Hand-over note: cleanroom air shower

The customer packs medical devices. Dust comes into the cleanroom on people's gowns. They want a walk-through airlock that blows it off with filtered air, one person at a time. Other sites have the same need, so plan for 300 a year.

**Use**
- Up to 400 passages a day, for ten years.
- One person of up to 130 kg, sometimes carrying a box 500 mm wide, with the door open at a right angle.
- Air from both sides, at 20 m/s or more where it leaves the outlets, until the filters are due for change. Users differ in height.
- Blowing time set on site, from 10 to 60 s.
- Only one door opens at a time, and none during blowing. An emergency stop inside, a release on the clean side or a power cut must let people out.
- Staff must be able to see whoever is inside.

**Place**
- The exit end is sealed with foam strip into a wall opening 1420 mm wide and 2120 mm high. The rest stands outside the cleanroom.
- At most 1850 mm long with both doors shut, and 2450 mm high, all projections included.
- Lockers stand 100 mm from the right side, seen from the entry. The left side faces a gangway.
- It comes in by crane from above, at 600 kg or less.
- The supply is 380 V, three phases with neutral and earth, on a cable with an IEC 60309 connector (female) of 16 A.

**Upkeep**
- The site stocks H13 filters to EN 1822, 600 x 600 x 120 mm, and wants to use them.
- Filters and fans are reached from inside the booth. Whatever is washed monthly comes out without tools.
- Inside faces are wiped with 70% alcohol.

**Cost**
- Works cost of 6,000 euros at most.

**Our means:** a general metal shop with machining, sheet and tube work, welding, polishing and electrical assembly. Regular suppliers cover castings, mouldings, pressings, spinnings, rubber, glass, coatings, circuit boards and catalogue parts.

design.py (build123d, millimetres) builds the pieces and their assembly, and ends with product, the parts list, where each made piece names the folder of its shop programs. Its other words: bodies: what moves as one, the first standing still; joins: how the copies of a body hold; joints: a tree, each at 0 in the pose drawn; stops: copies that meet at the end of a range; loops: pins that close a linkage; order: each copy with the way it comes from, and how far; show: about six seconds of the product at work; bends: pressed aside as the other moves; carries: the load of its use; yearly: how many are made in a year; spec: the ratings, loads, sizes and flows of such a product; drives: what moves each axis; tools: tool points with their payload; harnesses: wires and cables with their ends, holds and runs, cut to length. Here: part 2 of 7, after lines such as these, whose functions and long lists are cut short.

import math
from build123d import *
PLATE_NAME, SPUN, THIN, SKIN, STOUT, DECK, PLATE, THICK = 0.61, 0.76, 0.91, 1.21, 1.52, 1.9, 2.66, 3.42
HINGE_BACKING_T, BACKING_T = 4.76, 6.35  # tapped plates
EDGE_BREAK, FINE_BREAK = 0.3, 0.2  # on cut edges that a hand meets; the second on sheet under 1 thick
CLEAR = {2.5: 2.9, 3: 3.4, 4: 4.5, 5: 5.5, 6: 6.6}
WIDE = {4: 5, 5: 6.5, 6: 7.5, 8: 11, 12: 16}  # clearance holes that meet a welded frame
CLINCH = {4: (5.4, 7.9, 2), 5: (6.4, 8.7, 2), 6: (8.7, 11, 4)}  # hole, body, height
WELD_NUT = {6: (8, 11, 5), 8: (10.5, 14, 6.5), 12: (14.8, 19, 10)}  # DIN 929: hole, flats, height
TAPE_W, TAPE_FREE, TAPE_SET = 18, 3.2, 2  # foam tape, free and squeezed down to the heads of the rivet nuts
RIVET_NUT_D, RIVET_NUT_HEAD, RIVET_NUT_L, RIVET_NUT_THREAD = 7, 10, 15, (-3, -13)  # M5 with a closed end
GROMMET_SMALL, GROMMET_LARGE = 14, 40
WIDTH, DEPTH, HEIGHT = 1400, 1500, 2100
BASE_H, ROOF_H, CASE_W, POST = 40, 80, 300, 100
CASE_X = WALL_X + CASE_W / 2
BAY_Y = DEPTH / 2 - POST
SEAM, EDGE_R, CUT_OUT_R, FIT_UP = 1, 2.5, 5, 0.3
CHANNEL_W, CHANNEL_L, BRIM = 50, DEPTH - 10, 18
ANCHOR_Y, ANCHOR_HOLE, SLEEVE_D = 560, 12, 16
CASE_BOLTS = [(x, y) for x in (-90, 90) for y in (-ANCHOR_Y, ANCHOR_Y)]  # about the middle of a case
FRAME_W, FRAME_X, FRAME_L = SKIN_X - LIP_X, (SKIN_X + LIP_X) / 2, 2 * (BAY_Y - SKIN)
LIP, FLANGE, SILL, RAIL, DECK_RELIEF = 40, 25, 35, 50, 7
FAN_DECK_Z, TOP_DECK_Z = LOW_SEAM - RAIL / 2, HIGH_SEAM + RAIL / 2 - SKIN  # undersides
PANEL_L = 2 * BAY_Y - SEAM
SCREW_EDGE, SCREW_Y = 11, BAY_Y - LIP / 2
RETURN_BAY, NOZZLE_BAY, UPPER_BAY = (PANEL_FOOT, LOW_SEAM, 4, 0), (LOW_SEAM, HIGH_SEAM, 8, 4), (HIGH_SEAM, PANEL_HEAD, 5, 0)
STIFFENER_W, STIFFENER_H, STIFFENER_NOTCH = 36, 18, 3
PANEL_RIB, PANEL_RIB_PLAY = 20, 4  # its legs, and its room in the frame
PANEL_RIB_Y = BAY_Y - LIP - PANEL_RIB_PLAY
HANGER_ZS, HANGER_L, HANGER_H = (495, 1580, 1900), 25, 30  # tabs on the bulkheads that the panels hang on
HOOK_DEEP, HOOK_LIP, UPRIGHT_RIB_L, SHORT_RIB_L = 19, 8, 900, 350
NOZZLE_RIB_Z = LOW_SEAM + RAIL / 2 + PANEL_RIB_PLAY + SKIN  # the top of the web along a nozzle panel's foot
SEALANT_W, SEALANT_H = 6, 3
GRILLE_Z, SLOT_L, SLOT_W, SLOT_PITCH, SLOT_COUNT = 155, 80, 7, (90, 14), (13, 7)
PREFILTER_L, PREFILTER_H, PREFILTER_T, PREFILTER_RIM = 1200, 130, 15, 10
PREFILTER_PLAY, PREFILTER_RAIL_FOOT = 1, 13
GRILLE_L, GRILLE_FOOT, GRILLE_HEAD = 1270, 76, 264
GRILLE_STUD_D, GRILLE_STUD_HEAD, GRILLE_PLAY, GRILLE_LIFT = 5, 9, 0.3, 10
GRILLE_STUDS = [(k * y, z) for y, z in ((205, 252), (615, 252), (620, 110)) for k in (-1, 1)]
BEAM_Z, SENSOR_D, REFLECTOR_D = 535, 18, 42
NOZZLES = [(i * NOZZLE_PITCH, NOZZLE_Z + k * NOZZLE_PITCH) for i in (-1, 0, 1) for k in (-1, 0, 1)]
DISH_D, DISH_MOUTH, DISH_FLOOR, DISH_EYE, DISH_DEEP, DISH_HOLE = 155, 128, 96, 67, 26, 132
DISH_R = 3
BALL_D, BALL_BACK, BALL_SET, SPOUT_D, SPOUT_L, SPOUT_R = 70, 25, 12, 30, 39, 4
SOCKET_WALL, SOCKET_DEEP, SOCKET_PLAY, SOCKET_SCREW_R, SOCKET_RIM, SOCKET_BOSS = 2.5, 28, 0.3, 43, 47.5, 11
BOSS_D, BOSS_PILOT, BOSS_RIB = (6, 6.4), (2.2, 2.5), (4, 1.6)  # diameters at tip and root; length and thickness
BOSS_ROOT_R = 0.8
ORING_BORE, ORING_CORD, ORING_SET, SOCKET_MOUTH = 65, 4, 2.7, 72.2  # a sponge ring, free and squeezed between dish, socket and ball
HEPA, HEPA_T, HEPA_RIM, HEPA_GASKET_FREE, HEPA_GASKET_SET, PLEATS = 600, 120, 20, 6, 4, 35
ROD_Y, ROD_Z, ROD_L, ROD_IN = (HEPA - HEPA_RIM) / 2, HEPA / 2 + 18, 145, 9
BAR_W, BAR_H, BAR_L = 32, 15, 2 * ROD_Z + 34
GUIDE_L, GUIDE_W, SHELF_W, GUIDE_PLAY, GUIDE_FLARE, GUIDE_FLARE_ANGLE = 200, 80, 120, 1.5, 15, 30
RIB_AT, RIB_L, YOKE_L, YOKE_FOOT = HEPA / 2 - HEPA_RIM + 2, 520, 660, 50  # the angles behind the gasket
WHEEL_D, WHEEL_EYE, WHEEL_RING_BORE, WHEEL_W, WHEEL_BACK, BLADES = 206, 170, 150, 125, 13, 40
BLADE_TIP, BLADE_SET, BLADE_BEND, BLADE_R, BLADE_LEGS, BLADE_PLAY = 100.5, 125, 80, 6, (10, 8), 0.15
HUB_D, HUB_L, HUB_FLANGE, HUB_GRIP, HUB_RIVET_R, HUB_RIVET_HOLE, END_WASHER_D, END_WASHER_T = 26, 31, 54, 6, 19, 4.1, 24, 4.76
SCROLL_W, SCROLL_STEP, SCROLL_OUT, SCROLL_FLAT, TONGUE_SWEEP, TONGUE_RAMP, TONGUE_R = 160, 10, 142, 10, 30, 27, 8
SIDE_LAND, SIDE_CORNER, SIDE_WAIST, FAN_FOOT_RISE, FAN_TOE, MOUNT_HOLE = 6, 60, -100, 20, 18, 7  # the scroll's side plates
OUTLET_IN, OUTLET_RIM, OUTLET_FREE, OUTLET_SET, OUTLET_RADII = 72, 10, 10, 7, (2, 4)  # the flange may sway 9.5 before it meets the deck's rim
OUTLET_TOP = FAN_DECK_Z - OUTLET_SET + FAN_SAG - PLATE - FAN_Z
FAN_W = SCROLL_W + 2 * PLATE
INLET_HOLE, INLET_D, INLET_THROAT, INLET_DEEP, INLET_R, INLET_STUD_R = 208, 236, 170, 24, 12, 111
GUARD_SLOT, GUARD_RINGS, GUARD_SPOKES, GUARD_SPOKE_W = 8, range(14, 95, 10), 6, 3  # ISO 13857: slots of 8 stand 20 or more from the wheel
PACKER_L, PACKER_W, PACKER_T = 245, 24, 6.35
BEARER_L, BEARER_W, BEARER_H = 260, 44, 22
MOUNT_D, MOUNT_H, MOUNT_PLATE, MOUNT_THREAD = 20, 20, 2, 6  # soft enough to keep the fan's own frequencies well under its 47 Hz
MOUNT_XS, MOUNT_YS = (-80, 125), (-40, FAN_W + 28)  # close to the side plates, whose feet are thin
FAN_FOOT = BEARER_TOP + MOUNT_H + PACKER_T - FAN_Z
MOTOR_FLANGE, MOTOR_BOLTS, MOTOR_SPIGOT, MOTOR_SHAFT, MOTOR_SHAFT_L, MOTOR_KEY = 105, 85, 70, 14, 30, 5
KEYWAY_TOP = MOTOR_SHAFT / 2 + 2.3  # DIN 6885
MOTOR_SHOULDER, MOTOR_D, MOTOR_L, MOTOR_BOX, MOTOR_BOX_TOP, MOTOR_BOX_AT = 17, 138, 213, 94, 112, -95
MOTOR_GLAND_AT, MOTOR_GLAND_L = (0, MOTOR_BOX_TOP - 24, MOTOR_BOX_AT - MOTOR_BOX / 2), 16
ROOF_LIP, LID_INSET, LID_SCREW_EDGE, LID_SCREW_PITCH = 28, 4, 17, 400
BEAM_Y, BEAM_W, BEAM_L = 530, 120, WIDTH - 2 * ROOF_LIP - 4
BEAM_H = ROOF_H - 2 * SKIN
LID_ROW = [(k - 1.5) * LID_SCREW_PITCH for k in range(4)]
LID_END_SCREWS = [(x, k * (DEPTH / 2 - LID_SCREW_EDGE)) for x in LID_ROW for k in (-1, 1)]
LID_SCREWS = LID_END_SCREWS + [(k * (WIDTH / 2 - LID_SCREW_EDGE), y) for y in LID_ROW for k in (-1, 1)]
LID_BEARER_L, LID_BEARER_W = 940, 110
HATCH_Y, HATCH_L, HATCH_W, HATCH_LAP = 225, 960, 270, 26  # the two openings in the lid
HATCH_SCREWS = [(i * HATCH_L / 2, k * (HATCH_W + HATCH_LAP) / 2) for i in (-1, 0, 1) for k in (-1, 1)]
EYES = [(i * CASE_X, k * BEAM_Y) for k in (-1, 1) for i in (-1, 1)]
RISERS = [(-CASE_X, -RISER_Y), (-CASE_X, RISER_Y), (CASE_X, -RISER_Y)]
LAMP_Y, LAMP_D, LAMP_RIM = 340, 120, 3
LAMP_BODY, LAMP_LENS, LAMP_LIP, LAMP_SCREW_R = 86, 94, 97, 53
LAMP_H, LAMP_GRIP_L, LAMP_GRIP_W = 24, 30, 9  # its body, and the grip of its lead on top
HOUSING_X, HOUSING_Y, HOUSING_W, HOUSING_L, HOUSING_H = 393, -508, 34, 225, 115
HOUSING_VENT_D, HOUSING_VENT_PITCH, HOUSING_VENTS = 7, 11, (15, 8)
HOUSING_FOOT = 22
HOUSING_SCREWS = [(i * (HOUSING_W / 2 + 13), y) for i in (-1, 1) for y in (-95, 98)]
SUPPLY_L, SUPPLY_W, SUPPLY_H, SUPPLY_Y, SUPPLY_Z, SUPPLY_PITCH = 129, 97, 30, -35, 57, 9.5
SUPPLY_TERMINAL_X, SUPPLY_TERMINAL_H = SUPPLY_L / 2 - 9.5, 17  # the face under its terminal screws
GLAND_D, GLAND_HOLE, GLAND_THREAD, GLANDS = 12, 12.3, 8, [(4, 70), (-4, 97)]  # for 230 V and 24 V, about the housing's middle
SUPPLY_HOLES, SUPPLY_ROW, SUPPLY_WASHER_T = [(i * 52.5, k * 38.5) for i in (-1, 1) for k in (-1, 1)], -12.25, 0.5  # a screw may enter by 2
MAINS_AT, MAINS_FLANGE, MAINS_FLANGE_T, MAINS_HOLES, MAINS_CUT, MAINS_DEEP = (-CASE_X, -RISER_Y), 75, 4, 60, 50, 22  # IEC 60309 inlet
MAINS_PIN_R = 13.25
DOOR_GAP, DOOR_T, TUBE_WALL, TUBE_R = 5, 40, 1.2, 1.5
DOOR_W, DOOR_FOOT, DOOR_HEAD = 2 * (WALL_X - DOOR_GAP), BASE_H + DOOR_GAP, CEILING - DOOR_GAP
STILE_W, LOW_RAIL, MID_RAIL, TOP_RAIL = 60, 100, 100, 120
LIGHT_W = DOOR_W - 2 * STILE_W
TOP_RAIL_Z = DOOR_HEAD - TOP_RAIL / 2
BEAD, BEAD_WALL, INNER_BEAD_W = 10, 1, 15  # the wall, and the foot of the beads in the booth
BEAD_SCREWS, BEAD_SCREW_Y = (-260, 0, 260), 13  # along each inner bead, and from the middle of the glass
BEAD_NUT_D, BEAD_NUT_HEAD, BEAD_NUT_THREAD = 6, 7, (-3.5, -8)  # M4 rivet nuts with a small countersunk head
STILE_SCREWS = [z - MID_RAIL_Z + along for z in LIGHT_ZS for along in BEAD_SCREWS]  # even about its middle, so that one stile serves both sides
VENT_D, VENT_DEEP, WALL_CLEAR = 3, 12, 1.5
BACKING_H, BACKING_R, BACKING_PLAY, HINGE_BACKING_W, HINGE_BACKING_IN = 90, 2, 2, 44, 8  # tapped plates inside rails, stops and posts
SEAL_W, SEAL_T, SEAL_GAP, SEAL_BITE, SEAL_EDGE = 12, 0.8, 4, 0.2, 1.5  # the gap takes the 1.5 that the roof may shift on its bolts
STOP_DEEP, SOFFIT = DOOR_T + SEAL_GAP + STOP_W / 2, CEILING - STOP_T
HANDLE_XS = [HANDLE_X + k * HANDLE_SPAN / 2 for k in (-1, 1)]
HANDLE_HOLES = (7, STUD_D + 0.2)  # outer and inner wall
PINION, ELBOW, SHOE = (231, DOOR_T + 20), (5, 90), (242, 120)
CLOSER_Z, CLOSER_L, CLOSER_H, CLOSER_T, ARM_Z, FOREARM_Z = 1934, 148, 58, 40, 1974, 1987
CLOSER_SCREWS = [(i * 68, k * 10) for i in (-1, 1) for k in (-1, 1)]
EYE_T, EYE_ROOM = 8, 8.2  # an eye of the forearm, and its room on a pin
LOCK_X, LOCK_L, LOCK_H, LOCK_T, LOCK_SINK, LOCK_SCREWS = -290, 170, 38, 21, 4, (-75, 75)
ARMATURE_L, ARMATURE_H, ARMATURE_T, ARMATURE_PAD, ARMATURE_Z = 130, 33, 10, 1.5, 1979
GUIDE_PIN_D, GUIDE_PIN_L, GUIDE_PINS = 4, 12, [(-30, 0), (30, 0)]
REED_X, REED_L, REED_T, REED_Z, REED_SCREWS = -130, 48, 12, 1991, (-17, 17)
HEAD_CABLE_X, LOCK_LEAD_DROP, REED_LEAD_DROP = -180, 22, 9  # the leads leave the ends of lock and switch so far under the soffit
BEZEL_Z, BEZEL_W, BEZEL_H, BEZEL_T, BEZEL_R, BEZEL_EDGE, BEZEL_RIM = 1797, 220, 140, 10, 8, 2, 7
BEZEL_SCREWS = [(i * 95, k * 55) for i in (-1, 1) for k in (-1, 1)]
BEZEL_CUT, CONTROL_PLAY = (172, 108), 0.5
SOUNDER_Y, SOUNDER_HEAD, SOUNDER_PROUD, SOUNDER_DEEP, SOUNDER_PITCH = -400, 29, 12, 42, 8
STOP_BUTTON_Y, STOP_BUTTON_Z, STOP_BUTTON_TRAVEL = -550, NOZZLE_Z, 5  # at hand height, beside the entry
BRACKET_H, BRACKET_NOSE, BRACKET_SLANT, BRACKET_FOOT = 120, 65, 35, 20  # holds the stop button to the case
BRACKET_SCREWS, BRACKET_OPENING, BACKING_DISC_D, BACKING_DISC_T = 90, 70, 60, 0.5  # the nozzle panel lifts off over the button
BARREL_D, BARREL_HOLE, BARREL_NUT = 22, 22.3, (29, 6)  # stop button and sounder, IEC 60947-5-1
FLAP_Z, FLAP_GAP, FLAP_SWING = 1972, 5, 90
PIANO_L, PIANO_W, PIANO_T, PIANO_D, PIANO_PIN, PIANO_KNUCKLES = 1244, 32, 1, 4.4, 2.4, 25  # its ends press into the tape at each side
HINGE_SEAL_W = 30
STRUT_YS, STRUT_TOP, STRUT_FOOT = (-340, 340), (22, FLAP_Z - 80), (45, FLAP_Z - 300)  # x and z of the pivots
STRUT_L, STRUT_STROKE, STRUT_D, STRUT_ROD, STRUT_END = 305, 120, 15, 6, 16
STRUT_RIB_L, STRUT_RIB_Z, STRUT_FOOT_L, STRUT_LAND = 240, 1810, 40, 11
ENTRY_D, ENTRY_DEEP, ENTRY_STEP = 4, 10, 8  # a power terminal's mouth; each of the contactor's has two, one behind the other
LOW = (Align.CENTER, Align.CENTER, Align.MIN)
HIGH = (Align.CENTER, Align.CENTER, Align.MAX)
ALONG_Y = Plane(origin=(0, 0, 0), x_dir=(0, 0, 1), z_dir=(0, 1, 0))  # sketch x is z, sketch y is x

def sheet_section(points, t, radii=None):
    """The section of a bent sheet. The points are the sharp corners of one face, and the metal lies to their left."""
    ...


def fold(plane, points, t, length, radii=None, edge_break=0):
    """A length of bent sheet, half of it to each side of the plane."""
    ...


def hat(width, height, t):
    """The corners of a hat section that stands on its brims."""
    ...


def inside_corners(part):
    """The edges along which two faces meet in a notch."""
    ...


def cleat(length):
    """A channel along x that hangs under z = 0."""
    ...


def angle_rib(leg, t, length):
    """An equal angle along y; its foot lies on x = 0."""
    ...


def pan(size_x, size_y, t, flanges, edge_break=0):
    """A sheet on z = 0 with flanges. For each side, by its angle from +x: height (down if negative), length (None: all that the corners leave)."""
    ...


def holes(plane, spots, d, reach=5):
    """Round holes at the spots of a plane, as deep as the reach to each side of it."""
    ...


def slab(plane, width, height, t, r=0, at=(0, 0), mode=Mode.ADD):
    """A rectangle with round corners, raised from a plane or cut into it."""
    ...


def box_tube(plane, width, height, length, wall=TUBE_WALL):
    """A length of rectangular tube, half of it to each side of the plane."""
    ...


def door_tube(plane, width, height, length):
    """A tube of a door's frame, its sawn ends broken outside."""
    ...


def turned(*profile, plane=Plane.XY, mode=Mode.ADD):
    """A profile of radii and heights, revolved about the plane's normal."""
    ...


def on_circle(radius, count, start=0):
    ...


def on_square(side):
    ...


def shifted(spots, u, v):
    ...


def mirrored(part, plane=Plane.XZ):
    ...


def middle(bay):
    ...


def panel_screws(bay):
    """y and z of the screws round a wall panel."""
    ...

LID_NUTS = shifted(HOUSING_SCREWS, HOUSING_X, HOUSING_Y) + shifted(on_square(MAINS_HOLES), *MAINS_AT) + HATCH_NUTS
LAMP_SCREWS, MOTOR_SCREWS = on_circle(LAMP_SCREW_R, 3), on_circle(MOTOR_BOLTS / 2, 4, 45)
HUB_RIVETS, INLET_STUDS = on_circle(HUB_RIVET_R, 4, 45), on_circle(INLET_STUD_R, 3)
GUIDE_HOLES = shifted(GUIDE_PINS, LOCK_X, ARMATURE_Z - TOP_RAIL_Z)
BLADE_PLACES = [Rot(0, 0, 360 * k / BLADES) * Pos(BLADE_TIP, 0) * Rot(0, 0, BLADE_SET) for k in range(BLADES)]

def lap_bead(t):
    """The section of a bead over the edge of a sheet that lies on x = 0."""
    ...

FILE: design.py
def make_lap_seal():
    """A bead of silicone that shuts the pressure box along the top deck's rim; the outer skin is x = 0, and the rim's edge z = 0.

    At each end it runs down the rim, and over the deck's corner relief.
    """
    end, deck = BAY_Y - FLANGE, SKIN - FLANGE
    with BuildPart() as seal:
        with BuildSketch(Plane.XZ):
            Polygon(*lap_bead(SKIN), align=None)
        extrude(amount=-end)
        with BuildSketch(Plane.XZ.offset(-end)):
            Polygon((-SKIN, deck), (-SKIN, 0), (-SEALANT_H, 0), (-SEALANT_H, deck), align=None)
            fillet(vertices().sort_by_distance((-SKIN, deck))[0], SKIN)
        extrude(amount=SEALANT_W / 2, both=True)
        with BuildSketch(Plane.XY.offset(deck)):
            Polygon((-SKIN, end), (-SKIN, FRAME_L / 2), (-DECK_RELIEF, FRAME_L / 2), (-DECK_RELIEF, end), align=None)
            fillet(vertices().sort_by_distance((-SKIN, FRAME_L / 2))[0], EDGE_R)
        extrude(amount=SEALANT_H)
        mirror(about=Plane.XZ)
    return seal.part


def make_seat_yoke():
    """Spreads the pull of two clamp rods along the seat; its foot lies on x = 0."""
    with BuildPart() as yoke:
        fold(Plane.XZ, [(0, YOKE_FOOT), (0, 0), (FLANGE, 0)], DECK, YOKE_L)
        holes(Plane.YZ, [(y, ROD_Z - RIB_AT) for y in (-ROD_Y, ROD_Y)], CLINCH[6][0])
    return yoke.part


def make_seat_rib():
    with BuildPart() as rib:
        angle_rib(FLANGE, STOUT, RIB_L)
    return rib.part


def filter_angle(reach):
    """An angle on the seat, flared at its free edge."""
    tip = Vector(-reach, 0) + Vector(-GUIDE_FLARE, 0).rotate(Axis.Z, GUIDE_FLARE_ANGLE)
    fold(Plane.XZ, [(0, -SILL), (0, 0), (-reach, 0), tip], STOUT, GUIDE_L)


def make_filter_shelf():
    """The filter is set down on it, and pushed home between the guides."""
    with BuildPart() as shelf:
        filter_angle(SHELF_W)
    return shelf.part


def make_filter_guide():
    with BuildPart() as guide:
        filter_angle(GUIDE_W)
    return guide.part


def make_clamp_bar():
    with BuildPart() as bar:
        fold(Plane.XY, [(-BAR_H, -BAR_W / 2), (0, -BAR_W / 2), (0, BAR_W / 2), (-BAR_H, BAR_W / 2)], STOUT, BAR_L)
        holes(Plane.YZ, [(0, -ROD_Z), (0, ROD_Z)], WIDE[6])
    return bar.part


def make_hepa_frame():
    with BuildPart() as frame:
        slab(Plane.YZ, HEPA, HEPA, HEPA_T)
        slab(Plane.YZ, HEPA - 2 * HEPA_RIM, HEPA - 2 * HEPA_RIM, HEPA_T, mode=Mode.SUBTRACT)
    return frame.part


def make_hepa_media():
    side = HEPA - 2 * HEPA_RIM
    tips = [(12 if k % 2 else HEPA_T - 20, side * (k / (2 * PLEATS) - 0.5)) for k in range(2 * PLEATS + 1)]
    with BuildPart() as media:
        with BuildSketch():
            Polygon(*[(x + 8, y) for x, y in tips], *tips[::-1], align=None)
        extrude(amount=side / 2, both=True)
    return media.part


def make_hepa_gasket():
    with BuildPart() as gasket:
        slab(Plane.YZ, HEPA - 2, HEPA - 2, -HEPA_GASKET_FREE)
        slab(Plane.YZ, HEPA - 2 * HEPA_RIM + 4, HEPA - 2 * HEPA_RIM + 4, -HEPA_GASKET_FREE, mode=Mode.SUBTRACT)
    return gasket.part


def make_prefilter_frame():
    with BuildPart() as frame:
        slab(Plane.YZ, PREFILTER_L, PREFILTER_H, PREFILTER_T)
        slab(Plane.YZ, PREFILTER_L - 2 * PREFILTER_RIM, PREFILTER_H - 2 * PREFILTER_RIM, PREFILTER_T, mode=Mode.SUBTRACT)
        add(make_prefilter_fleece(), mode=Mode.SUBTRACT)
    return frame.part


def make_prefilter_fleece():
    with BuildPart() as fleece:
        slab(Plane.YZ.offset(1), PREFILTER_L - 2, PREFILTER_H - 2, PREFILTER_T - 2)
    return fleece.part


def tray_side(length):
    """A Z section; the filter's edge lies on z = 0."""
    deep = PREFILTER_T + PREFILTER_PLAY
    fold(Plane.XZ, [(deep, PREFILTER_RIM), (deep, 0), (0, 0), (0, -PREFILTER_RAIL_FOOT)], THIN, length)


def make_prefilter_rail():
    """Two rails and two stops form a tray behind the return panel, which is open toward the booth."""
    with BuildPart() as rail:
        tray_side(PREFILTER_L)
    return rail.part


def make_prefilter_stop():
    with BuildPart() as stop:
        tray_side(PREFILTER_H - 2 * PREFILTER_RIM)
    return stop.part


def make_return_grille():
    """Hangs by keyholes in front of the prefilter, and lifts off without a tool. The wall is x = 0."""
    slot = GRILLE_STUD_D + 2 * GRILLE_PLAY
    with BuildPart() as grille:
        with BuildSketch(Plane.YZ):
            with Locations((0, (GRILLE_FOOT + GRILLE_HEAD) / 2 - GRILLE_Z)):
                RectangleRounded(GRILLE_L, GRILLE_HEAD - GRILLE_FOOT, CUT_OUT_R)
            with GridLocations(*SLOT_PITCH, *SLOT_COUNT):
                SlotOverall(SLOT_L, SLOT_W, mode=Mode.SUBTRACT)
            with Locations(*shifted(GRILLE_STUDS, 0, -GRILLE_Z - GRILLE_LIFT)):
                Circle(GRILLE_STUD_HEAD / 2 + 1, mode=Mode.SUBTRACT)
                with Locations((0, GRILLE_LIFT / 2 - GRILLE_PLAY)):
                    SlotCenterToCenter(GRILLE_LIFT, slot, rotation=90, mode=Mode.SUBTRACT)
        extrude(amount=-STOUT)
    return grille.part


def make_grille_stud():
    neck, head, under = GRILLE_STUD_D / 2, GRILLE_STUD_HEAD / 2, STOUT + GRILLE_PLAY
    with BuildPart() as stud:
        turned((0, -SKIN), (neck, -SKIN), (neck, under), (head, under + 0.4), (head, under + 1.2), (head - 1, under + 2), (0, under + 2))
    return stud.part


# ---------------------------------------------------------------- Wall panels and nozzles


def wall_panel(bay):
    """A flat panel about its middle; the booth's side is x = 0."""
    slab(Plane.YZ, PANEL_L - SEAM, bay[1] - bay[0] - 2 * SEAM, SKIN, 2)
    holes(Plane.YZ, shifted(panel_screws(bay), 0, -middle(bay)), WIDE[5])


def tape_frame(width, height, screws):
    """Drawn free; the middle of the gap is x = 0. The head of a rivet nut in each hole takes the screw's force."""
    face = Plane.YZ.offset(-TAPE_FREE / 2)
    with BuildPart() as gasket:
        slab(face, width + TAPE_W, height + TAPE_W, TAPE_FREE)
        slab(face, width - TAPE_W, height - TAPE_W, TAPE_FREE, mode=Mode.SUBTRACT)
        holes(Plane.YZ, screws, RIVET_NUT_HEAD + 1)
    return gasket.part


def make_panel_gasket(bay):
    return tape_frame(2 * SCREW_Y, bay[1] - bay[0] - 2 * SCREW_EDGE, shifted(panel_screws(bay), 0, -middle(bay)))


def make_bracket_gasket():
    return tape_frame(BRACKET_SCREWS, BRACKET_SCREWS, on_square(BRACKET_SCREWS))


def make_button_bracket():
    """Carries the emergency stop, whichever panel is off. Its face at x = 0 runs on from the bulkhead's lip, and a brace leads a blow into the web."""
    lip, web = BAY_Y - LIP + STOP_BUTTON_Y, FRAME_L / 2 + STOP_BUTTON_Y - STOUT
    knee = (web + BRACKET_NOSE) / math.tan(math.radians(BRACKET_SLANT))
    with BuildPart() as bracket:
        fold(Plane.XY, [(0, lip), (0, -BRACKET_NOSE), (knee, web), (knee + BRACKET_FOOT, web)], STOUT, BRACKET_H)
        holes(Plane.YZ, [(0, 0)], BARREL_HOLE)  # IEC 60947-5-1
        holes(Plane.YZ, on_square(BRACKET_SCREWS), RIVET_NUT_D)
    return bracket.part


def make_hanging_rib():
    """Its ends hook over the bulkheads' tabs at z = 0, and carry the panel while its screws are out."""
    with BuildPart() as rib:
        fold(Plane.XZ, [(0, PANEL_RIB), (0, 0), (HOOK_DEEP, 0), (HOOK_DEEP, -HOOK_LIP)], SKIN, 2 * PANEL_RIB_Y)
    return rib.part


def make_panel_rib():
    """Keeps a panel's edge straight between the screws."""
    with BuildPart() as rib:
        angle_rib(PANEL_RIB, SKIN, 2 * PANEL_RIB_Y)
    return rib.part


def make_upright_rib():
    with BuildPart() as rib:
        angle_rib(PANEL_RIB, SKIN, UPRIGHT_RIB_L)
    return rib.part


def make_short_rib():
    """One stands over the stop button's bracket, and one under it."""
    with BuildPart() as rib:
        angle_rib(PANEL_RIB, SKIN, SHORT_RIB_L)
    return rib.part


def make_panel_stiffener():
    """Welded between the webs of a nozzle panel's ribs, and notched over the foot of the lower one."""
    length = HANGER_ZS[1] - NOZZLE_RIB_Z
    with BuildPart() as stiffener:
        fold(Plane.YZ, hat(STIFFENER_W, STIFFENER_H, THIN), THIN, length)
        with Locations(((PANEL_RIB - length) / 2, 0)):
            Box(PANEL_RIB, STIFFENER_W + 2 * BRIM, STIFFENER_NOTCH, align=LOW, mode=Mode.SUBTRACT)
    return stiffener.part


def make_right_return_panel():
    with BuildPart() as panel:
        wall_panel(RETURN_BAY)
        slab(Plane.YZ, PREFILTER_L + 3 * PREFILTER_PLAY, PREFILTER_H + 3 * PREFILTER_PLAY, SKIN, 2, (0, GRILLE_Z - middle(RETURN_BAY)), Mode.SUBTRACT)
        holes(Plane.YZ, shifted(GRILLE_STUDS, 0, -middle(RETURN_BAY)), GRILLE_STUD_D)
    return panel.part


def make_left_return_panel():
    with BuildPart() as panel:
        add(make_right_return_panel())
        holes(Plane.YZ, [(0, BEAM_Z - middle(RETURN_BAY))], SENSOR_D + 0.5)
    return panel.part


def make_nozzle_panel():
    with BuildPart() as panel:
        wall_panel(NOZZLE_BAY)
        holes(Plane.YZ, shifted(NOZZLES, 0, -middle(NOZZLE_BAY)), DISH_HOLE)
    return panel.part


def make_left_nozzle_panel():
    button = (-STOP_BUTTON_Y, STOP_BUTTON_Z - middle(NOZZLE_BAY))
    with BuildPart() as panel:
        add(make_nozzle_panel())
        holes(Plane.YZ, [button], BRACKET_OPENING)
        holes(Plane.YZ, shifted(on_square(BRACKET_SCREWS), *button), WIDE[5])
    return panel.part


def make_upper_panel():
    with BuildPart() as panel:
        wall_panel(UPPER_BAY)
    return panel.part


def make_control_panel():
    up = middle(UPPER_BAY)
    with BuildPart() as panel:
        wall_panel(UPPER_BAY)
        split(bisect_by=Plane.XY.offset(FLAP_Z - FLAP_GAP / 2 - up), keep=Keep.BOTTOM)
        slab(Plane.YZ, *BEZEL_CUT, SKIN, CUT_OUT_R, (0, BEZEL_Z - up), Mode.SUBTRACT)
        holes(Plane.YZ, shifted(BEZEL_SCREWS, 0, BEZEL_Z - up), CLEAR[4])
        holes(Plane.YZ, [(-STOP_BUTTON_Y, STOP_BUTTON_Z - up), (-SOUNDER_Y, BEZEL_Z - up)], BARREL_HOLE)  # IEC 60947-5-1
    return panel.part


def make_hinge_strip():
    """Stays screwed to the case over the control panel."""
    with BuildPart() as strip:
        wall_panel(UPPER_BAY)
        split(bisect_by=Plane.XY.offset(FLAP_Z + FLAP_GAP / 2 - middle(UPPER_BAY)))
    return strip.part


def piano_leaf(way, notches):
    """A leaf behind the panels, above (1) or below (-1) the pin along y, notched for the other's knuckles."""
    pitch = PIANO_L / PIANO_KNUCKLES
    slab(Plane.YZ.offset(SKIN), PIANO_L, PIANO_W / 2, PIANO_T, at=(0, way * PIANO_W / 4))
    Cylinder(PIANO_D / 2, PIANO_L, rotation=(90, 0, 0))
    with GridLocations(0, 2 * pitch, 1, notches):
        Box(2 * PIANO_D, pitch + 0.2, FLAP_GAP, mode=Mode.SUBTRACT)


def make_fixed_leaf():
    with BuildPart() as leaf:
        piano_leaf(1, PIANO_KNUCKLES // 2)
        Cylinder(PIANO_PIN / 2, PIANO_L, rotation=(90, 0, 0))
    return leaf.part


def make_swinging_leaf():
    with BuildPart() as leaf:
        piano_leaf(-1, PIANO_KNUCKLES // 2 + 1)
        holes(Plane.XZ, [(0, 0)], PIANO_PIN + 0.1, PIANO_L)
    return leaf.part


def make_hinge_seal():
    """A silicone flap on the back of the fixed leaf. It covers the knuckles, and its lip is drawn a little into the shut swinging leaf."""
    back, top, lip = SKIN + PIANO_T, PIANO_W / 2, PIANO_W / 2 - HINGE_SEAL_W
    face = [(back - SEAL_BITE, lip), (back, -FLAP_GAP), (back, top)]
    with BuildPart() as seal:
        with BuildSketch(Plane.XZ):
            Polygon(*shifted(face, SEAL_T, 0), *face[::-1], align=None)
        extrude(amount=PIANO_L / 2, both=True)
    return seal.part


def make_strut_rib():
    """Leads a gas spring's push along the control panel; its foot lies on x = 0, and its nut on y = 0."""
    reach = STRUT_TOP[0] - SKIN
    with BuildPart() as rib:
        fold(Plane.XY, [(reach + STRUT_LAND, 0), (0, 0), (0, -PANEL_RIB)], DECK, STRUT_RIB_L)
        holes(Plane.XZ, [(reach, STRUT_TOP[1] - STRUT_RIB_Z)], WELD_NUT[6][0])
    return rib.part


def make_strut_foot():
    """Stands on the top deck; its nut lies on y = 0."""
    rise = STRUT_FOOT[1] - TOP_DECK_Z - SKIN
    with BuildPart() as foot:
        fold(Plane.YZ, [(-SILL, 0), (0, 0), (0, rise + STRUT_LAND)], DECK, STRUT_FOOT_L)
        holes(Plane.XZ, [(0, rise)], WELD_NUT[6][0])
    return foot.part


def strut_eye():
    Cylinder(STRUT_D / 2, EYE_T)
    holes(Plane.XY, [(0, 0)], 8.1)


def make_gas_spring_tube():
    """From its eye along +x."""
    r, mouth = STRUT_D / 2, STRUT_L - STRUT_STROKE - STRUT_END
    with BuildPart() as tube:
        turned((0, 5), (3, 5), (3, STRUT_END), (r, STRUT_END), (r, mouth), (STRUT_ROD / 2 + 0.05, mouth), (STRUT_ROD / 2 + 0.05, mouth - 20), (r - 1, mouth - 20), (r - 1, STRUT_END + 3), (0, STRUT_END + 3), plane=Plane.YZ)
        strut_eye()
    return tube.part


def make_gas_spring_rod():
    """From its eye along +x to the piston."""
    r, piston, neck = STRUT_ROD / 2, STRUT_D / 2 - 1.05, STRUT_STROKE + STRUT_END + 20
    with BuildPart() as rod:
        turned((0, 5), (r, 5), (r, neck), (piston, neck), (piston, neck + 8), (0, neck + 8), plane=Plane.YZ)
        strut_eye()
    return rod.part


def dish_shell(eye, rim):
    """The pressed shape, from one diameter to another."""
    corners = [(eye / 2, -DISH_DEEP), (DISH_FLOOR / 2, -DISH_DEEP), (DISH_MOUTH / 2, 0), (rim / 2, 0)]
    revolve(Plane.XZ * sheet_section(corners, SPUN, (DISH_R, DISH_R)), Axis.Z)


def make_nozzle_dish():
    with BuildPart() as dish:
        dish_shell(DISH_EYE, DISH_D)
        holes(Plane.XY.offset(-DISH_DEEP), on_circle(SOCKET_SCREW_R, 3), CLEAR[3], 1)
    return dish.part

def make_nozzle_ball():
    """A hollow ball, open behind, drawn out to a spout along +z."""
    neck_r = SPOUT_D / 2 + SPUN + SPOUT_R
    neck = Vector(neck_r, math.sqrt((BALL_D / 2 + SPOUT_R) ** 2 - neck_r**2))  # centre of the blend
    back = Vector(math.sqrt(BALL_D**2 / 4 - BALL_BACK**2), -BALL_BACK).normalized()
    with BuildPart() as ball:
        with BuildSketch(Plane.XZ):
            with BuildLine():
                for r, spout in ((BALL_D / 2, SPOUT_D / 2 + SPUN), (BALL_D / 2 - SPUN, SPOUT_D / 2)):
                    ThreePointArc(back * r, (r, 0), neck.normalized() * r)
                    TangentArc((spout, neck.Y), neck.normalized() * r, tangent=(0, -1))
                    Line((spout, neck.Y), (spout, SPOUT_L))
                Line(back * (BALL_D / 2), back * (BALL_D / 2 - SPUN))
                Line((SPOUT_D / 2, SPOUT_L), (SPOUT_D / 2 + SPUN, SPOUT_L))
            make_face()
        revolve(axis=Axis.Z)
    return ball.part


def make_nozzle_socket():
    """Seats on the back of the dish at z = 0. The O-ring in its mouth presses the ball into its hollow."""
    mouth, seat, rim = SOCKET_MOUTH / 2, BALL_D / 2 + SOCKET_PLAY, SOCKET_RIM
    end = math.sqrt(seat**2 - (SOCKET_DEEP - BALL_SET) ** 2)
    with BuildPart() as socket:
        with BuildSketch(Plane.XZ):
            with BuildLine():
                Polyline((seat, -BALL_SET), (mouth, 0), (rim, 0), (rim - 0.05, -SOCKET_WALL), (mouth + SOCKET_WALL, -SOCKET_WALL), (seat + SOCKET_WALL, -BALL_SET))
                for wall in (0, SOCKET_WALL):
                    TangentArc((seat + wall, -BALL_SET), (end + wall, -SOCKET_DEEP), tangent=(0, -1))
                Line((end, -SOCKET_DEEP), (end + SOCKET_WALL, -SOCKET_DEEP))
            make_face()
            fillet(vertices().sort_by_distance((mouth + SOCKET_WALL, -SOCKET_WALL))[0], 0.4 * SOCKET_WALL)
        revolve(axis=Axis.Z)
        with BuildSketch(Plane.XY.offset(-SOCKET_WALL)):
            with PolarLocations(mouth + SOCKET_WALL, 3):
                Rectangle(*BOSS_RIB)
        extrude(amount=SOCKET_WALL + 1 - SOCKET_BOSS, taper=1)  # ribs from wall to bosses
        with PolarLocations(SOCKET_SCREW_R, 3):
            Cone(BOSS_D[0] / 2, BOSS_D[1] / 2, SOCKET_BOSS, align=HIGH)
            Cone(BOSS_PILOT[0] / 2, BOSS_PILOT[1] / 2, SOCKET_BOSS, align=HIGH, mode=Mode.SUBTRACT)
        fillet(inside_corners(socket.part), BOSS_ROOT_R)
    return socket.part


def make_nozzle_o_ring():
    with BuildPart() as ring:
        Torus((ORING_BORE + ORING_CORD) / 2, ORING_CORD / 2)
    return ring.part


# ---------------------------------------------------------------- Fans


def make_fan_bearer():
    with BuildPart() as bearer:
        fold(Plane.YZ, hat(BEARER_W, BEARER_H, STOUT), STOUT, BEARER_L)
        holes(Plane.XY.offset(BEARER_H), [(x - sum(MOUNT_XS) / 2, 0) for x in MOUNT_XS], CLINCH[6][0])
    return bearer.part


def fan_plate(y, mount_y):
    """A side of the scroll from y to y + PLATE, run down to a foot over two rubber mounts."""
    left, right, neck = 2 * SCROLL_STEP - SCROLL_OUT - SIDE_LAND, SCROLL_OUT + SIDE_LAND, OUTLET_IN - SIDE_LAND
    top, heel, knee = SCROLL_OUT - 3 * SCROLL_STEP + SIDE_LAND, MOUNT_XS[0] - FAN_TOE, FAN_FOOT + FAN_FOOT_RISE
    nose = [(left + SIDE_CORNER, top), (left, top - SIDE_CORNER), (left, -SIDE_CORNER), (heel, SIDE_WAIST)]
    with BuildSketch(Plane.XZ.offset(-y)) as side:
        Polygon((heel, knee), (right, knee), (right, OUTLET_TOP), (neck, OUTLET_TOP), (neck, top), *nose, align=None)
    extrude(side.sketch, PLATE, dir=(0, 1, 0))
    foot = [(y, knee), (y, FAN_FOOT), (mount_y + FAN_TOE, FAN_FOOT)] if mount_y > y else [(mount_y - FAN_TOE, FAN_FOOT), (y + PLATE, FAN_FOOT), (y + PLATE, knee)]
    fold(Plane.YZ.offset((heel + right) / 2), foot, PLATE, right - heel)
    holes(Plane.XY.offset(FAN_FOOT), [(x, mount_y) for x in MOUNT_XS], MOUNT_HOLE)


def make_motor_plate():
    with BuildPart() as plate:
        fan_plate(0, MOUNT_YS[0])
        holes(Plane.XZ, [(0, 0)], MOTOR_SPIGOT + 0.3)  # IEC 71 B14
        holes(Plane.XZ, MOTOR_SCREWS, CLEAR[6])
    return plate.part


def make_inlet_plate():
    with BuildPart() as plate:
        fan_plate(-PLATE, MOUNT_YS[1] - FAN_W)
        holes(Plane.XZ, [(0, 0)], INLET_HOLE)
        holes(Plane.XZ, INLET_STUDS, 4)
    return plate.part


def make_fan_scroll():
    """Three arcs that open by one step in each quarter turn, from the tongue to the outlet."""
    right, bottom, left, top = (SCROLL_OUT - k * SCROLL_STEP for k in range(4))
    corners = [(right, OUTLET_TOP), (right, -bottom), (-left, -bottom), (-left, top), (OUTLET_IN - TONGUE_RAMP, top), (OUTLET_IN, top - TONGUE_RAMP), (OUTLET_IN, OUTLET_TOP)]
    with BuildPart() as scroll:
        fold(Plane.XZ, corners, SKIN, SCROLL_W, (right - SCROLL_FLAT, bottom - SCROLL_FLAT, left - SCROLL_FLAT, TONGUE_SWEEP, TONGUE_R))
    return scroll.part


def outlet_frame(t):
    slab(Plane.XY, SCROLL_OUT - OUTLET_IN + 2 * OUTLET_RIM, SCROLL_W + 2 * OUTLET_RIM, t, OUTLET_RADII[1])
    slab(Plane.XY, SCROLL_OUT - OUTLET_IN, SCROLL_W, t, OUTLET_RADII[0], mode=Mode.SUBTRACT)


def make_outlet_flange():
    with BuildPart() as flange:
        outlet_frame(PLATE)
    return flange.part


def make_outlet_gasket():
    """Soft foam of 15 kPa, drawn free. It passes under the deck untouched, and is squeezed when the fan is raised onto its packers."""
    with BuildPart() as gasket:
        outlet_frame(OUTLET_FREE)
    return gasket.part


def make_inlet_ring():
    corners = [(INLET_THROAT / 2, -INLET_DEEP), (INLET_THROAT / 2, 0), (INLET_D / 2, 0)]
    with BuildPart() as ring:
        revolve(Plane.XZ * sheet_section(corners, THIN, (INLET_R,)), Axis.Z)
        holes(Plane.XY, INLET_STUDS, CLEAR[4])
    return ring.part


def make_inlet_guard():
    with BuildPart() as guard:
        with BuildSketch():
            Circle(INLET_D / 2)
            for r in reversed(GUARD_RINGS):
                Circle(r + GUARD_SLOT / 2, mode=Mode.SUBTRACT)
                Circle(r - GUARD_SLOT / 2)
            with PolarLocations(INLET_HOLE / 4, GUARD_SPOKES):
                Rectangle(INLET_HOLE / 2, GUARD_SPOKE_W)
        extrude(amount=STOUT)
        holes(Plane.XY, INLET_STUDS, CLEAR[4])
    return guard.part


def make_fan_packer():
    """The fan slides in on its mounts; each foot is then levered up, and this bar is pushed under it."""
    with BuildPart() as packer:
        slab(Plane.XY, PACKER_L, PACKER_W, PACKER_T, BACKING_R)
        holes(Plane.XY, [(x - sum(MOUNT_XS) / 2, 0) for x in MOUNT_XS], MOUNT_HOLE, PACKER_T)
    return packer.part


def blade_section():
    """Forward-curved; from the tip along +x, and round to the root."""
    knee = Vector(BLADE_LEGS[0], 0)
    return sheet_section([(0, 0), knee, knee + Vector(BLADE_LEGS[1], 0).rotate(Axis.Z, BLADE_BEND)], THIN, (BLADE_R,))


def make_wheel_blade():
    with BuildPart() as blade:
        extrude(blade_section(), WHEEL_W, dir=(0, 0, 1))
    return blade.part


def wheel_disc(bore):
    """The blades stand in its slots and are welded from outside."""
    slot = offset(blade_section(), BLADE_PLAY, kind=Kind.INTERSECTION)
    with BuildPart() as disc:
        with BuildSketch():
            Circle(WHEEL_D / 2)
            Circle(bore / 2, mode=Mode.SUBTRACT)
            with Locations(*BLADE_PLACES):
                add(slot, mode=Mode.SUBTRACT)
        extrude(amount=SKIN)
    return disc.part


def make_wheel_shroud():
    return wheel_disc(WHEEL_EYE)


def make_wheel_ring():
    """Halves the blades' span, which leaves a quarter of the bending at their welds."""
    return wheel_disc(WHEEL_RING_BORE)


def make_wheel_plate():
    disc = wheel_disc(HUB_D + 0.2)
    with BuildPart() as plate:
        add(disc)
        holes(Plane.XY, HUB_RIVETS, HUB_RIVET_HOLE + 0.1)
    return plate.part


def make_wheel_hub():
    """Clamped against the shoulder of the motor's shaft at z = 0."""
    bore, boss, flange, back = MOTOR_SHAFT / 2, HUB_D / 2, HUB_FLANGE / 2, WHEEL_BACK + SKIN - HUB_GRIP
    with BuildPart() as hub:
        turned((bore, 0), (boss - 0.5, 0), (boss, 0.5), (boss, back), (flange, back), (flange, WHEEL_BACK), (boss, WHEEL_BACK), (boss, HUB_L - 1), (boss - 1, HUB_L), (bore, HUB_L))
        slab(Plane.XY, KEYWAY_TOP, MOTOR_KEY, HUB_L, at=(KEYWAY_TOP / 2, 0), mode=Mode.SUBTRACT)
        holes(Plane.XY, HUB_RIVETS, HUB_RIVET_HOLE, HUB_L)
    return hub.part


def make_wheel_washer():
    """Thick enough to bridge the hub's bore under the screw's full preload."""
    return make_washer(CLEAR[5], END_WASHER_D, END_WASHER_T)


def make_motor_housing():
    front, back = -37, 0.4 * MOTOR_D - MOTOR_L  # the finned part
    with BuildPart() as housing:
        with BuildSketch(Plane.XY.offset(front)):
            Circle(MOTOR_D * 0.44)
            with PolarLocations(MOTOR_D * 0.45, 36):
                Rectangle(MOTOR_D * 0.1, 2.5)
        extrude(amount=back - front)
        turned((0, 2.5), (0, front - 16), (66, front - 16), (66, front), (MOTOR_FLANGE / 2, front), (MOTOR_FLANGE / 2, 0), (MOTOR_SPIGOT / 2, 0), (MOTOR_SPIGOT / 2, 2.5))
        holes(Plane.XY, MOTOR_SCREWS, 6, 11)
        slab(ALONG_Y.offset(55), MOTOR_BOX, MOTOR_BOX, MOTOR_BOX_TOP - 63, 6, (MOTOR_BOX_AT, 0))  # terminal box
        slab(ALONG_Y.offset(MOTOR_BOX_TOP - 8), MOTOR_BOX + 4, MOTOR_BOX + 4, 8, 8, (MOTOR_BOX_AT, 0))
        with Locations(MOTOR_GLAND_AT):
            Cylinder(10, MOTOR_GLAND_L, align=HIGH)  # cable gland
        holes(Plane.XY, [(0, 0)], MOTOR_SPIGOT - 10, 2.5)
        holes(Plane.XY, [(0, 0)], MOTOR_SHOULDER + 0.2, MOTOR_L)
    return housing.part


def make_motor_cowl():
    with BuildPart() as cowl:
        with Locations((0, 0, -MOTOR_L)):
            Cylinder(MOTOR_D / 2, MOTOR_D * 0.4, align=LOW)
        fillet(cowl.edges().group_by(Axis.Z)[0], 7)
        with Locations((0, 0, 3 - MOTOR_L)):
            Cylinder(MOTOR_D * 0.47, MOTOR_D, align=LOW, mode=Mode.SUBTRACT)
        with BuildSketch(Plane.XY.offset(-MOTOR_L)):
            for r in range(50, 12, -8):
                Circle(r + 2.5)
                Circle(r - 2.5, mode=Mode.SUBTRACT)
            with PolarLocations(0, 3):
                Rectangle(MOTOR_D, 5.5, mode=Mode.SUBTRACT)
        extrude(amount=4, mode=Mode.SUBTRACT)  # air grille
    return cowl.part


def make_motor_shaft():
    with BuildPart() as shaft:
        with Locations((0, 0, MOTOR_SHAFT_L)):
            Cylinder(MOTOR_SHAFT / 2, MOTOR_SHAFT_L + MOTOR_L - 14, align=HIGH)
        chamfer(shaft.edges().group_by(Axis.Z)[-1], 0.7)
        Cylinder(MOTOR_SHOULDER / 2, MOTOR_L - 28, align=HIGH)
        slab(Plane.XY.offset(5), 4, MOTOR_KEY, 20, at=(MOTOR_SHAFT / 2, 0))  # key
        holes(Plane.XY.offset(MOTOR_SHAFT_L), [(0, 0)], 5, 12.5)
        with Locations((0, 0, 28 - MOTOR_L)):
            Cylinder(14, 22)  # cooling fan
            with PolarLocations(30, 7):
                Box(38, 3, 22)
    return shaft.part


def make_mount_stud_plate():
    with BuildPart() as plate:
        Cylinder(MOUNT_D / 2 - 0.3, MOUNT_PLATE, align=LOW)
        shank(6, 18)
    return plate.part


def make_mount_rubber():
    with BuildPart() as rubber:
        turned((0, MOUNT_PLATE), (MOUNT_D / 2, MOUNT_PLATE), (MOUNT_D / 2, MOUNT_H - MOUNT_PLATE), (4.7, MOUNT_H - MOUNT_PLATE), (4.7, MOUNT_H - MOUNT_THREAD - 1), (0, MOUNT_H - MOUNT_THREAD - 1))
    return rubber.part


def make_mount_tapped_plate():
    with BuildPart() as plate:
        with Locations((0, 0, MOUNT_H)):
            Cylinder(MOUNT_D / 2 - 0.3, MOUNT_PLATE, align=HIGH)
            Cylinder(4.7, MOUNT_THREAD + 1, align=HIGH)
            Cylinder(3, MOUNT_THREAD, align=HIGH, mode=Mode.SUBTRACT)
    return plate.part


# ---------------------------------------------------------------- Roof


def make_roof_pan(edge_break=EDGE_BREAK):
    """The ceiling, folded up at both ends into the fascias over the doors."""
    end, top = DEPTH / 2, ROOF_H - SKIN
    with BuildPart() as roof:
        fold(Plane.YZ, [(ROOF_LIP - end, top), (-end, top), (-end, 0), (end, 0), (end, top), (end - ROOF_LIP, top)], SKIN, WIDTH, edge_break=edge_break)
        for k in (-1, 1):
            holes(Plane.XY, shifted(CASE_BOLTS, k * CASE_X, 0), WIDE[8])
            holes(Plane.XY, [(0, k * LAMP_Y)], LAMP_BODY + 1)
            holes(Plane.XY, shifted(LAMP_SCREWS, 0, k * LAMP_Y), CLINCH[4][0])
            holes(Plane.XY, [(HEAD_CABLE_X, k * (DEPTH / 2 - STOP_DEEP))], 2 * GROMMET_SMALL)
        holes(Plane.XY, RISERS, GROMMET_LARGE)
        holes(Plane.XY.offset(top), LID_END_SCREWS, CLINCH[5][0])
    return roof.part


def make_roof_side(edge_break=EDGE_BREAK):
    """Stands on the ceiling, its outside on x = 0. Its web runs on under the pan's lips to the fascias."""
    with BuildPart() as side:
        slab(Plane.YZ, DEPTH - 2 * (SKIN + FIT_UP), BEAM_H - 4 * SKIN, -SKIN, at=(0, BEAM_H / 2))
        if edge_break:
            chamfer(side.edges().group_by(Axis.X)[-1], edge_break)
        fold(Plane.XZ, [(-FLANGE, 0), (0, 0), (0, BEAM_H), (-ROOF_LIP, BEAM_H)], SKIN, DEPTH - 2 * (ROOF_LIP + FIT_UP), edge_break=edge_break)
        holes(Plane.XY.offset(BEAM_H), [(-LID_SCREW_EDGE, y) for y in LID_ROW], CLINCH[5][0])
    return side.part


def make_roof_beam():
    with BuildPart() as beam:
        fold(Plane.YZ, hat(BEAM_W, BEAM_H, STOUT), STOUT, BEAM_L)
        holes(Plane.XY.offset(BEAM_H), [(-CASE_X, 0), (CASE_X, 0)], WIDE[12])
        holes(Plane.XZ, [(HEAD_CABLE_X, BEAM_H / 2)], GROMMET_SMALL, BEAM_W)
    return beam.part


def make_eye_cleat():
    """Leads the pull of a lifting eye into both legs of the roof beam."""
    with BuildPart() as channel:
        cleat(math.floor(BEAM_W - 4 * STOUT))
        holes(Plane.XY, [(0, 0)], WELD_NUT[12][0])
    return channel.part


def make_beam_tie():
    """Stands across the beam's open side, and leads the pull of its legs into a case bolt."""
    with BuildPart() as channel:
        cleat(BEAM_W - 2 * STOUT)
        holes(Plane.XY, [(ANCHOR_Y - BEAM_Y, 0)], WELD_NUT[8][0])
    return channel.part


def make_roof_lid(edge_break=EDGE_BREAK):
    """Its rim is broken on top, and the openings that a hand goes through on both faces."""
    with BuildPart() as lid:
        slab(Plane.XY, WIDTH - 2 * LID_INSET, DEPTH - 2 * LID_INSET, SKIN, 2)
        holes(Plane.XY, LID_SCREWS, WIDE[5])
        holes(Plane.XY, EYES, WIDE[12])
        holes(Plane.XY, LID_NUTS, CLINCH[4][0])
        holes(Plane.XY, shifted(GLANDS, HOUSING_X, HOUSING_Y), GLAND_HOLE)
        holes(Plane.XY, [MAINS_AT], MAINS_CUT)
        for k in (-1, 1):
            slab(Plane.XY, HATCH_L, HATCH_W, SKIN, CUT_OUT_R, (0, k * HATCH_Y), Mode.SUBTRACT)
        if edge_break:
            under, top = lid.faces().filter_by(Axis.Z).sort_by(Axis.Z)
            openings = [rim for face in (under, top) for rim in face.inner_wires() if rim.length > HATCH_L]
            chamfer([edge for rim in (top.outer_wire(), *openings) for edge in rim.edges()], edge_break)
    return lid.part


def make_roof_hatch():
    """Opens the roof's wiring, while the lid stays on with the inlet, the supply and the lifting eyes."""
    with BuildPart() as hatch:
        slab(Plane.XY, HATCH_L + 2 * HATCH_LAP, HATCH_W + 2 * HATCH_LAP, SKIN, CUT_OUT_R)
        chamfer(hatch.edges().group_by(Axis.Z)[-1], EDGE_BREAK)
        holes(Plane.XY, HATCH_SCREWS, WIDE[4])
    return hatch.part


def make_lid_bearer():
    """Stiffens the ceiling from case to case, and carries the lid between its hatches."""
    with BuildPart() as bearer:
        fold(Plane.YZ, hat(LID_BEARER_W, BEAM_H, THIN), THIN, LID_BEARER_L)
    return bearer.part


def make_supply_bracket(edge_break=EDGE_BREAK):
    back = HOUSING_W / 2 - STOUT
    with BuildPart() as bracket:
        fold(Plane.XZ, [(back, HOUSING_H), (back, 0), (HOUSING_W / 2 + HOUSING_FOOT, 0)], STOUT, HOUSING_L, edge_break=edge_break)
        holes(Plane.XY, [(x, y) for x, y in HOUSING_SCREWS if x > 0], WIDE[4])
        holes(Plane.YZ.offset(back), shifted(SUPPLY_HOLES, SUPPLY_Y, SUPPLY_Z), CLEAR[3])
    return bracket.part


def make_supply_cover(edge_break=FINE_BREAK):
    """Lies on its perforated side; +y is up on the roof."""
    deep = HOUSING_W - STOUT - 0.3
    with BuildPart() as cover:
        pan(HOUSING_L, HOUSING_H, THIN, {0: (deep, None), 90: (deep, None), 180: (deep, None), 270: (-HOUSING_FOOT - THIN, None)}, edge_break)
        with GridLocations(HOUSING_VENT_PITCH, HOUSING_VENT_PITCH, *HOUSING_VENTS):
            Cylinder(HOUSING_VENT_D / 2, 4 * THIN, mode=Mode.SUBTRACT)
            if edge_break:
                Cone(HOUSING_VENT_D / 2 + edge_break, HOUSING_VENT_D / 2, edge_break, align=LOW, mode=Mode.SUBTRACT)
        holes(Plane.XZ.offset(HOUSING_H / 2), [(y, x + HOUSING_W / 2) for x, y in HOUSING_SCREWS if x < 0], WIDE[4])
    return cover.part


def make_power_supply():
    """Seats on z = 0, with seven M4 screw terminals at +x: from +y on, L, N, earth, two of 0 V and two of 24 V."""
    with BuildPart() as supply:
        Box(SUPPLY_L, SUPPLY_W, 1.5, align=LOW)
        slab(Plane.XY, SUPPLY_L - 17, SUPPLY_W, SUPPLY_H, at=(-8.5, 0))
        with Locations((SUPPLY_TERMINAL_X, SUPPLY_ROW)):
            Box(15, 68, SUPPLY_TERMINAL_H, align=LOW)
            with GridLocations(0, SUPPLY_PITCH, 1, 8):
                Box(15, 1.5, 25, align=LOW)
            with GridLocations(0, SUPPLY_PITCH, 1, 7):
                Cylinder(3.3, 19.5, align=LOW)
        holes(Plane.XY, SUPPLY_HOLES, 3, 3)
    return supply.part


def make_mains_inlet():
    """IEC 60309, 16 A, three phases, neutral and earth."""
    with BuildPart() as inlet:
        slab(Plane.XY, MAINS_FLANGE, MAINS_FLANGE, MAINS_FLANGE_T, 6)
        turned((0, -MAINS_DEEP), (24, -MAINS_DEEP), (24, 0), (32, 0), (32, 18), (28, 20), (28, 56), (25.5, 56), (25.5, 19), (0, 19))
        with Locations((0, 0, 19)):
            with PolarLocations(MAINS_PIN_R, 5):
                Cylinder(2.5, 35, align=LOW)
        holes(Plane.XY.offset(-MAINS_DEEP), on_circle(MAINS_PIN_R, 5), ENTRY_D, ENTRY_DEEP)  # screw terminals
        holes(Plane.XY, on_square(MAINS_HOLES), WIDE[4])
    return inlet.part


def make_lamp_body():
    """Its flange seats under the ceiling at z = 0."""
    with BuildPart() as body:
        lens, lip, rim, drum = LAMP_LENS / 2, LAMP_LIP / 2, LAMP_D / 2, LAMP_BODY / 2
        turned((0, -1), (lip, -1), (lip, -2), (lens, -2), (lens, -LAMP_RIM), (rim - 2, -LAMP_RIM), (rim, -1), (rim, 0), (drum, 0), (drum, 16), (drum - 8, LAMP_H), (0, LAMP_H))
        slab(Plane.XY.offset(LAMP_H), LAMP_GRIP_L, LAMP_GRIP_W, LAMP_GRIP_W, 2)
        holes(Plane.XY, LAMP_SCREWS, CLEAR[4])
    return body.part


def make_lamp_diffuser():
    with BuildPart() as diffuser:
        with Locations((0, 0, -1)):
            Cylinder(LAMP_LENS / 2, LAMP_RIM - 1, align=HIGH)
            Cylinder(LAMP_LIP / 2, 1, align=HIGH)  # held behind the trim
    return diffuser.part


def make_eye_bolt():
    with BuildPart() as eye:
        Cone(15, 11, 10, align=LOW)
        with Locations((0, 0, 26)):
            Torus(21, 6, rotation=(90, 0, 0))
        split(bisect_by=Plane.XY)
        shank(12, 20.5)
    return eye.part


# ---------------------------------------------------------------- Doors; the booth is toward +y of each piece


def bead_nut_holes(plane, spots):
    """Holes for the rivet nuts of an inner bead, in the wall of a tube whose outside is the plane."""
    with Locations(*[plane * Pos(*spot) for spot in spots]):
        CounterSinkHole(BEAD_NUT_D / 2, BEAD_NUT_HEAD / 2, 2 * TUBE_WALL, 90)


def make_stile():
    with BuildPart() as stile:
        door_tube(Plane.XY, STILE_W, DOOR_T, DOOR_HEAD - DOOR_FOOT - 2 * SKIN)
        bead_nut_holes(Plane.YZ.offset(STILE_W / 2), [(BEAD_SCREW_Y, z) for z in STILE_SCREWS])
    return stile.part


def make_stile_cap():
    with BuildPart() as cap:
        slab(Plane.XY, STILE_W, DOOR_T, SKIN, TUBE_R)
        holes(Plane.XY, [(0, 0)], VENT_D)  # vent for welding
    return cap.part


def rail_nut_holes(z):
    """In the top or the bottom of a rail, at z."""
    bead_nut_holes(Plane(origin=(0, BEAD_SCREW_Y, z), x_dir=(1, 0, 0), z_dir=(0, 0, z)), [(x, 0) for x in BEAD_SCREWS])


def make_bottom_rail():
    with BuildPart() as rail:
        door_tube(Plane.YZ, DOOR_T, LOW_RAIL, LIGHT_W)
        rail_nut_holes(LOW_RAIL / 2)
        holes(Plane.XY.offset(-LOW_RAIL / 2), [(0, VENT_DEEP)], VENT_D)  # vent for welding
    return rail.part


def make_middle_rail():
    with BuildPart() as rail:
        door_tube(Plane.YZ, DOOR_T, MID_RAIL, LIGHT_W)
        rail_nut_holes(-MID_RAIL / 2)
        rail_nut_holes(MID_RAIL / 2)
        holes(Plane.XZ.offset(DOOR_T / 2), [(x, 0) for x in HANDLE_XS], HANDLE_HOLES[0])
        holes(Plane.XZ.offset(-DOOR_T / 2), [(x, 0) for x in HANDLE_XS], HANDLE_HOLES[1])
    return rail.part


def rail_fittings():
    """Thread size and places, about the top rail's middle, of the screws of closer, armature and reed magnet."""
    return {5: shifted(CLOSER_SCREWS, PINION[0], CLOSER_Z - TOP_RAIL_Z), 6: [(LOCK_X, ARMATURE_Z - TOP_RAIL_Z)], 3: [(REED_X + x, REED_Z - TOP_RAIL_Z) for x in REED_SCREWS]}


def make_entry_top_rail():
    with BuildPart() as rail:
        door_tube(Plane.YZ, DOOR_T, TOP_RAIL, LIGHT_W)
        rail_nut_holes(-TOP_RAIL / 2)
        holes(Plane.XZ.offset(-DOOR_T / 2), GUIDE_HOLES, GUIDE_PIN_D + WALL_CLEAR)
        for d, spots in rail_fittings().items():
            holes(Plane.XZ.offset(-DOOR_T / 2), spots, d + WALL_CLEAR)
    return rail.part


def make_exit_top_rail():
    return mirrored(make_entry_top_rail())


def make_rail_backing():
    with BuildPart() as backing:
        slab(Plane.XZ.offset(-BACKING_T / 2), LIGHT_W - 2 * BACKING_PLAY, BACKING_H, BACKING_T, BACKING_R)
        holes(Plane.XZ, GUIDE_HOLES, GUIDE_PIN_D + 1)
        for d, spots in rail_fittings().items():
            holes(Plane.XZ, spots, d)
    return backing.part


def make_cross_bead():
    with BuildPart() as bead:
        box_tube(Plane.YZ, BEAD, BEAD, LIGHT_W - 0.4, BEAD_WALL)
    return bead.part
